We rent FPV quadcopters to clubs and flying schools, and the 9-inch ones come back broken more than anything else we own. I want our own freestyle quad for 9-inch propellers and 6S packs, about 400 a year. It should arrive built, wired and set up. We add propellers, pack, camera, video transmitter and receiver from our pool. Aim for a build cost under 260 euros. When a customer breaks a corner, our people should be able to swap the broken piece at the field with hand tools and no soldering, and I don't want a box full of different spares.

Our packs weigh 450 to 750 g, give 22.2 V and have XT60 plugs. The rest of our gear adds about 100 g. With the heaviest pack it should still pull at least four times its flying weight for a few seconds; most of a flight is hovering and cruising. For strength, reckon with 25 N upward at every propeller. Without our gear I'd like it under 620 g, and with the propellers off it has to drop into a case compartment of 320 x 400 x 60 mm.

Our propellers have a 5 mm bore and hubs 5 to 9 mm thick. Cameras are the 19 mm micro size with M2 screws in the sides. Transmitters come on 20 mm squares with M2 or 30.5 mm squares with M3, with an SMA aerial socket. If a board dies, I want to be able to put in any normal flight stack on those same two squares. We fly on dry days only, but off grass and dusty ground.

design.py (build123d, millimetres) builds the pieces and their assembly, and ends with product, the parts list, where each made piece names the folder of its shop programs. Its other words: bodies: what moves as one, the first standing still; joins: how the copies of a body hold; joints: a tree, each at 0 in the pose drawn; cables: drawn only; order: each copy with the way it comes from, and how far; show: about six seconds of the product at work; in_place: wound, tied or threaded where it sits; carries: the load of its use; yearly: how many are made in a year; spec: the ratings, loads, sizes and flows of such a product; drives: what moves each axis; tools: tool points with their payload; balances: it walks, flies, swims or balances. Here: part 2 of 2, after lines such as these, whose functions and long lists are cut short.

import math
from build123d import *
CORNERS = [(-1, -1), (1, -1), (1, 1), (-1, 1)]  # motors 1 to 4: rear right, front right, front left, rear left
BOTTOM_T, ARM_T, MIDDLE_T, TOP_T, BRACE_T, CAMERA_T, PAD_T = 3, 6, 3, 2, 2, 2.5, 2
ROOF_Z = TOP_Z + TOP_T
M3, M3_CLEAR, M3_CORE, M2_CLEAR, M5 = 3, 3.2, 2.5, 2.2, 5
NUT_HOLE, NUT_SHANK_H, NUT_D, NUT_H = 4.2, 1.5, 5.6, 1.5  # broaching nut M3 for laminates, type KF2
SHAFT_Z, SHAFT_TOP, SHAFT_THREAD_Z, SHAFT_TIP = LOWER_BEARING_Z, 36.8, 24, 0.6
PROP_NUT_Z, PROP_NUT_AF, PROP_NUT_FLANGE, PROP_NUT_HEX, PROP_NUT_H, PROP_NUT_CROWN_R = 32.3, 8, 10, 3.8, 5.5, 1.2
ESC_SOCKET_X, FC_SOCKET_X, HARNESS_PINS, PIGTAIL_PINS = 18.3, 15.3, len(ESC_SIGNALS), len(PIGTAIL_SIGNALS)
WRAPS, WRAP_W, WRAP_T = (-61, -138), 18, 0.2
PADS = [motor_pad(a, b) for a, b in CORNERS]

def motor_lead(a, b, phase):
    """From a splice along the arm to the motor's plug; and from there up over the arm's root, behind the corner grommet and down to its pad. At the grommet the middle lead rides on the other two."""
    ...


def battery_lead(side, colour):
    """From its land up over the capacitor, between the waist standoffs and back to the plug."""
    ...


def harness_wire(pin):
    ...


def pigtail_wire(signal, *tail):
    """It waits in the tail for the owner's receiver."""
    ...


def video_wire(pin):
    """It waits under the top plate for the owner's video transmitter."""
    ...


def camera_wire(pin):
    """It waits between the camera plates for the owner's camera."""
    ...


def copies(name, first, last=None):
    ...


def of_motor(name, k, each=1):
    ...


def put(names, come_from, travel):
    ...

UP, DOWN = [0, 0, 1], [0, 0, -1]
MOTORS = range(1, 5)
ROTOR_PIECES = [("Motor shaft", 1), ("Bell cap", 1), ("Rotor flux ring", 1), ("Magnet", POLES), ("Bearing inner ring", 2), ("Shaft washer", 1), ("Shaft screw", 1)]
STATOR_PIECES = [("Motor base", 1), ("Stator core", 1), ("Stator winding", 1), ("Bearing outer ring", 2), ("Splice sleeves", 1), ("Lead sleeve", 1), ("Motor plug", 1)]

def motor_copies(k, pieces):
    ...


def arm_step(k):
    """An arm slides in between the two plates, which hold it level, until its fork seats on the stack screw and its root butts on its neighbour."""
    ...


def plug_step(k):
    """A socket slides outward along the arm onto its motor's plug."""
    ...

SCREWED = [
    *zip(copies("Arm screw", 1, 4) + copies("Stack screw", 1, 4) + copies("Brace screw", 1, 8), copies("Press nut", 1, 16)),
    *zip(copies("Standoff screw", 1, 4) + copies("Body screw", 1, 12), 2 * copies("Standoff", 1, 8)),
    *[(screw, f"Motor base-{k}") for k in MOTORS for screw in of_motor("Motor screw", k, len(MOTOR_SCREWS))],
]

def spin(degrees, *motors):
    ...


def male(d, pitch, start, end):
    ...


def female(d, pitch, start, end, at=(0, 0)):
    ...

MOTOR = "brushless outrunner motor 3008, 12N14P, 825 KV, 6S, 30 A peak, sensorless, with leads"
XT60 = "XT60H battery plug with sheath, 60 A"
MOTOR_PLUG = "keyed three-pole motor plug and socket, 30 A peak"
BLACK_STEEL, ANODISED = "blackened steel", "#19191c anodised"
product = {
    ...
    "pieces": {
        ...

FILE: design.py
        "Splice sleeves": {"bought": MOTOR, "material": "rubber", "finish": "black rubber", "grams": 0.06},
        "Lead sleeve": {"bought": MOTOR, "material": "rubber", "finish": "black rubber", "grams": 0.1},
        "Bearing outer ring": {"bought": MOTOR, "material": "steel", "grams": 1.3},
        "Bearing inner ring": {"bought": MOTOR, "material": "steel", "grams": 0.7},
        "Bell cap": {"bought": MOTOR, "material": "aluminium 7075-T6", "finish": ANODISED, "grams": 4.5},
        "Rotor flux ring": {"bought": MOTOR, "material": "mild steel S235", "finish": "#19191c paint", "grams": 11.7},
        "Magnet": {"bought": MOTOR, "material": "neodymium", "finish": "nickel", "grams": 0.4},
        "Motor shaft": {"bought": MOTOR, "material": "stainless steel 420", "finish": "stainless steel", "grams": 4.8, "threads": [male(M5, 0.8, SHAFT_TOP, SHAFT_THREAD_Z)]},
        "Shaft washer": {"bought": MOTOR, "material": "brass", "finish": "brass", "grams": 0.1},
        "Shaft screw": {"bought": MOTOR, "material": "steel", "finish": BLACK_STEEL, "grams": 0.5},
        # As sold, the nut is only run on at the tip; the owner draws it down on a propeller's hub, 4 to 10 thick.
        "Propeller nut": {"bought": "nyloc propeller lock nut M5 with flange, low profile", "material": "steel", "finish": BLACK_STEEL, "grams": 1.2, "threads": [female(M5, 0.8, 0, PROP_NUT_H)]},
        "Press nut": {"bought": "broaching nut M3 for laminate, type KF2, knurled shank 4.7 x 1.5", "material": "steel", "finish": "zinc steel", "grams": 0.3, "threads": [female(M3, 0.5, NUT_H, -NUT_SHANK_H)]},
        "Arm screw": {"bought": "ISO7380 M3x14", "finish": BLACK_STEEL},
        "Standoff screw": {"bought": "ISO7380 M3x18", "finish": BLACK_STEEL},
        "Stack screw": {"bought": "long button head stack screw M3 x 40, 10.9", "material": "steel", "finish": BLACK_STEEL, "threads": [male(M3, 0.5, 0, -40)]},
        "Body screw": {"bought": "ISO7380 M3x8", "finish": BLACK_STEEL},
        "Brace screw": {"bought": "ISO7380 M3x10", "finish": BLACK_STEEL},
        "Motor screw": {"bought": "ISO7380 M3x10", "finish": BLACK_STEEL},
        "Stack nut": {"bought": "ISO4032 M3", "material": "PA6", "finish": "black plastic", "grams": 0.05},
        "Lower grommet": {"bought": "silicone damping grommet M3 x 8.5", "material": "silicone", "finish": "#d8cf1e rubber", "grams": 0.2},
        "Upper grommet": {"bought": "silicone damping grommet M3 x 8.8", "material": "silicone", "finish": "#d8cf1e rubber", "grams": 0.2},
        "Wire wrap": {"bought": "cloth harness tape, 18 wide", "material": "fabric", "finish": "#111113 plastic", "grams": 0.25},
        "Plug wrap": {"bought": "cloth harness tape, 18 wide, 50 long", "material": "fabric", "finish": "#111113 plastic", "grams": 0.3},
        "Motor plug": {"bought": MOTOR_PLUG, "material": "PA6", "finish": "#f0b429 plastic", "grams": 2},
        "Motor socket": {"bought": MOTOR_PLUG, "material": "PA6", "finish": "#f0b429 plastic", "grams": 2},
        # As sold, the straps are closed round the bare pad, and only that turn is drawn; the owner closes them over a pack.
        "Battery strap": {"bought": "hook-and-loop battery strap 20 x 250 with buckle", "material": "fabric", "finish": "black rubber", "grams": 10},
        "Phase solder joint": {"bought": "solder SAC305, 0.1 g", "material": "tin", "finish": "chrome", "grams": 0.1},
        "Supply solder joint": {"bought": "solder SAC305, 0.4 g", "material": "tin", "finish": "chrome", "grams": 0.4},
        "Harness socket": {"bought": "JST SH socket SM08B-SRSS-TB", "material": "PA6", "finish": "white plastic", "grams": 0.2},
        "Harness plug": {"bought": "JST SH plug SHR-08V-S", "material": "PA6", "finish": "white plastic", "grams": 0.1},
        "Pigtail socket": {"bought": "JST SH socket SM04B-SRSS-TB", "material": "PA6", "finish": "white plastic", "grams": 0.1},
        "Pigtail plug": {"bought": "JST SH plug SHR-04V-S", "material": "PA6", "finish": "white plastic", "grams": 0.05},
        "Capacitor": {"bought": "low-ESR electrolytic capacitor 1000 uF 35 V, 10 x 16", "material": "aluminium", "finish": "black plastic", "grams": 2.1},
        "Capacitor bed": {"bought": "elastic MS-polymer adhesive, 0.4 g", "material": "rubber", "finish": "black rubber", "grams": 0.4},
        "XT60 plug": {"bought": XT60, "material": "PA6", "finish": "#f0b429 plastic", "grams": 3.4},
        "XT60 sheath": {"bought": XT60, "material": "PA6", "finish": "#55565c plastic", "grams": 0.6},
    },
    "bodies": {"frame": [], **{f"rotor {k}": [*motor_copies(k, ROTOR_PIECES), f"Propeller nut-{k}"] for k in MOTORS}},
    "joints": [{"name": f"rotor {k}", "type": "hinge", "on": "frame", "moves": f"rotor {k}", "at": list(PADS[k - 1].position), "axis": UP} for k in MOTORS],
    # Direct drive: 11.6 mN m an ampere gives 0.35 N m at 30 A, and 825 rpm a volt 18,300 rpm at 22.2 V without load.
    "drives": [{"joint": f"rotor {k}", "by": [f"Stator core-{k}", f"Rotor flux ring-{k}"], "rated": 0.2, "peak": 0.35, "speed": 18300 * 6} for k in MOTORS],
    "tools": [{"on": "Battery pad-1", "at": [0, 0, ROOF_Z + PAD_T], "payload_kg": 0.75}],
    "balances": True,
    "joins": [
        # A broaching nut's knurl cuts into the laminate, and its screw draws it further home
        *[[nut, "Middle plate-1", "press"] for nut in copies("Press nut", 1, 8)],
        *[[nut, "Side brace-1", "press"] for nut in copies("Press nut", 9, 12)],
        *[[nut, "Side brace-2", "press"] for nut in copies("Press nut", 13, 16)],
        *[[plate, "Middle plate-1", "press"] for plate in copies("Camera plate", 1, 2)],
        *[[wrap, f"Arm-{k}", "tie"] for k in MOTORS for wrap in of_motor("Wire wrap", k, len(WRAPS))],  # adhesive tape, wound round
        *[[f"Plug wrap-{k}", f"{piece}-{k}", "glue"] for k in MOTORS for piece in ("Arm", "Motor plug", "Motor socket")],  # the tape's own adhesive
        *[[f"Motor plug-{k}", f"Motor socket-{k}", "press"] for k in MOTORS],
        *[[strap, "Top plate-1", "tie"] for strap in copies("Battery strap", 1, 2)],
        *[[*threads, "glue"] for threads in SCREWED],  # medium thread locker, which a key undoes
        ["Battery pad-1", "Top plate-1", "glue"],
        ["Capacitor bed-1", "Middle plate-1", "glue"],
        ["Capacitor-1", "Capacitor bed-1", "glue"],
        *[[piece, "Speed controller-1", "solder"] for piece in [*copies("Phase solder joint", 1, 12), *copies("Supply solder joint", 1, 2), "Capacitor-1", "Harness socket-1"]],
        ["Harness socket-2", "Flight controller-1", "solder"],
        *[[socket, "Flight controller-1", "solder"] for socket in copies("Pigtail socket", 1, 3)],
        # The plugs hold by friction ribs and pull out by hand
        *[[f"Harness plug-{k}", f"Harness socket-{k}", "press"] for k in (1, 2)],
        *[[f"Pigtail plug-{k}", f"Pigtail socket-{k}", "press"] for k in (1, 2, 3)],
    ],
    # Rails: the 6S pack gives 22.2 V (25.2 V full) through the XT60 plug and two 12 AWG leads, 60 A lasting, to the speed controller, with 1000 uF across it.
    # The speed controller makes 10 V, 0.1 A for its gate drivers and from that 3.3 V, 0.04 A for its four processors.
    # Each motor: one bridge of six 40 V, 100 A MOSFETs, 30 A peak, through three 18 AWG leads and their plug; it is braked by the bridge and read by its back-EMF.
    # The 825 KV winding needs no output limit: at full throttle a 9 x 5 three-blade propeller turns
    # 13,000 rpm and takes about 30 A in the motor and from the pack. All four take 120 A, for seconds only; the plug bears that, and the shunts 220 A.
    # Hovering takes about 12 A in all, and the rated torque on all four 50 A. More than hovering needs the air of flight on the board.
    # The eight-wire harness takes the pack's voltage, 1 A, to the flight controller, and brings four throttle signals, current and telemetry.
    # The flight controller makes 5 V and 10 V for receiver, camera and transmitter, and 3.3 V for its processor, gyro, barometer and memory.
    # There is no switch, fuse or stop button: the radio disarms the motors, and the plug isolates them.
    "cables": [
        *[lead for a, b in CORNERS for phase in range(3) for lead in motor_lead(a, b, phase)],
        battery_lead(-1, "#c8373c"),
        battery_lead(1, "black"),
        *[harness_wire(pin) for pin in range(HARNESS_PINS)],
        pigtail_wire("GND", (-54, 4.5, 42, -1, 0.4, -0.2), (-63, 10, 24, 0, 0, -1)),
        pigtail_wire("RX2", (-54, 8.5, 37, -0.6, 0.3, -1), (-49, 10, 19, 0.7, 0, -1)),
        pigtail_wire("TX2", (-43, 8, 35, -0.4, 0.3, -1), (-46.5, 9, 19, -0.4, 0, -1)),
        pigtail_wire("+5V", (-53, 11, 39.5, -1, 0.2, -0.7), (-59.5, 12, 20, 0, 0, -1)),
        *[video_wire(pin) for pin in range(PIGTAIL_PINS)],
        *[camera_wire(pin) for pin in range(PIGTAIL_PINS)],
    ],
    "order": [
        {"put": ["Middle plate-1"]},
        put(copies("Press nut", 1, 8), UP, 5),
        put(["Bottom plate-1"], DOWN, 20),
        put(copies("Stack screw", 1, 4), DOWN, 45),  # left a turn loose until the braces have squared the arms
        *[arm_step(k) for k in MOTORS],
        *[step for k in (1, 2) for step in (
            {"group": f"brace {k}", "steps": [{"put": [f"Side brace-{k}"]}, put(copies("Press nut", 4 * k + 5, 4 * k + 8), DOWN, 5)]},
            put([f"@brace {k}"], DOWN, 10))],
        put(copies("Brace screw", 1, 8), UP, 14),
        put(copies("Arm screw", 1, 4), DOWN, 18),
        put(copies("Standoff", 1, 8), UP, 10),
        put(copies("Standoff screw", 1, 4), DOWN, 22),
        put(copies("Body screw", 1, 4), DOWN, 12),  # now all screws of the frame are tightened
        *[put(motor_copies(k, STATOR_PIECES + ROTOR_PIECES), UP, 20) for k in MOTORS],
        put(copies("Motor screw", 1, 16), DOWN, 14),
        *[plug_step(k) for k in MOTORS],
        # The battery lead and the capacitor are soldered through and trimmed on the bench, while both sides of the board are free.
        {"group": "lower board", "steps": [
            {"put": ["Speed controller-1"]}, put(["Harness socket-1"], UP, 5), put(["XT60 plug-1", "XT60 sheath-1"], [-1, 0, 0], 20),
            put(copies("Supply solder joint", 1, 2), UP, 5), put(["Capacitor-1"], UP, 8), put(copies("Lower grommet", 1, 4), DOWN, 10)]},
        put(["Capacitor bed-1"], UP, 10),
        put(["@lower board"], UP, 40),
        {"put": copies("Wire wrap", 1, 8) + copies("Plug wrap", 1, 4), "in_place": "wound"},
        put(copies("Phase solder joint", 1, 12), UP, 5),
        put(["Harness plug-1"], [1, 0, 0], 5),
        {"group": "upper board", "steps": [
            {"put": ["Flight controller-1"]}, put(["Harness socket-2"], DOWN, 5), put(copies("Pigtail socket", 1, 3), UP, 5), put(copies("Upper grommet", 1, 4), DOWN, 10)]},
        put(["@upper board"], UP, 30),
        put(copies("Stack nut", 1, 4), UP, 12),
        put(["Harness plug-2"], [1, 0, 0], 5),
        put(copies("Pigtail plug", 1, 2), [-1, 0, 0], 5),
        put(["Pigtail plug-3"], [1, 0, 0], 5),
        put(copies("Camera plate", 1, 2), UP, 42),
        put(["Top plate-1"], UP, 10),
        put(copies("Body screw", 5, 12), UP, 12),
        put(["Battery pad-1"], UP, 5),
        {"put": copies("Battery strap", 1, 2), "in_place": "wound"},
        put(copies("Propeller nut", 1, 4), UP, 8),
    ],
    "show": [
        {"move": spin(540, 1, 3), "seconds": 1.2},
        {"move": spin(540, 2, 4), "seconds": 1.2},
        {"move": spin(3600, *MOTORS), "seconds": 3.6, "steady": True},
    ],
    "carries": [{"on": ["Battery pad-1"], "newtons": 58}],  # a 750 g pack presses with 54 N at 25 N a propeller; 58 N also covers a machine 90 g lighter
    "spec": {
        "grams": 638,
        "volts": 22.2,
        "loads": [{"on": f"Motor shaft-{k}", "newtons": 25, "way": UP} for k in MOTORS],
        "mates": [["Motor shaft-1", "M5"], ["Middle plate-1", "holes 30.5"], ["Middle plate-1", "holes 20"]],
    },
}
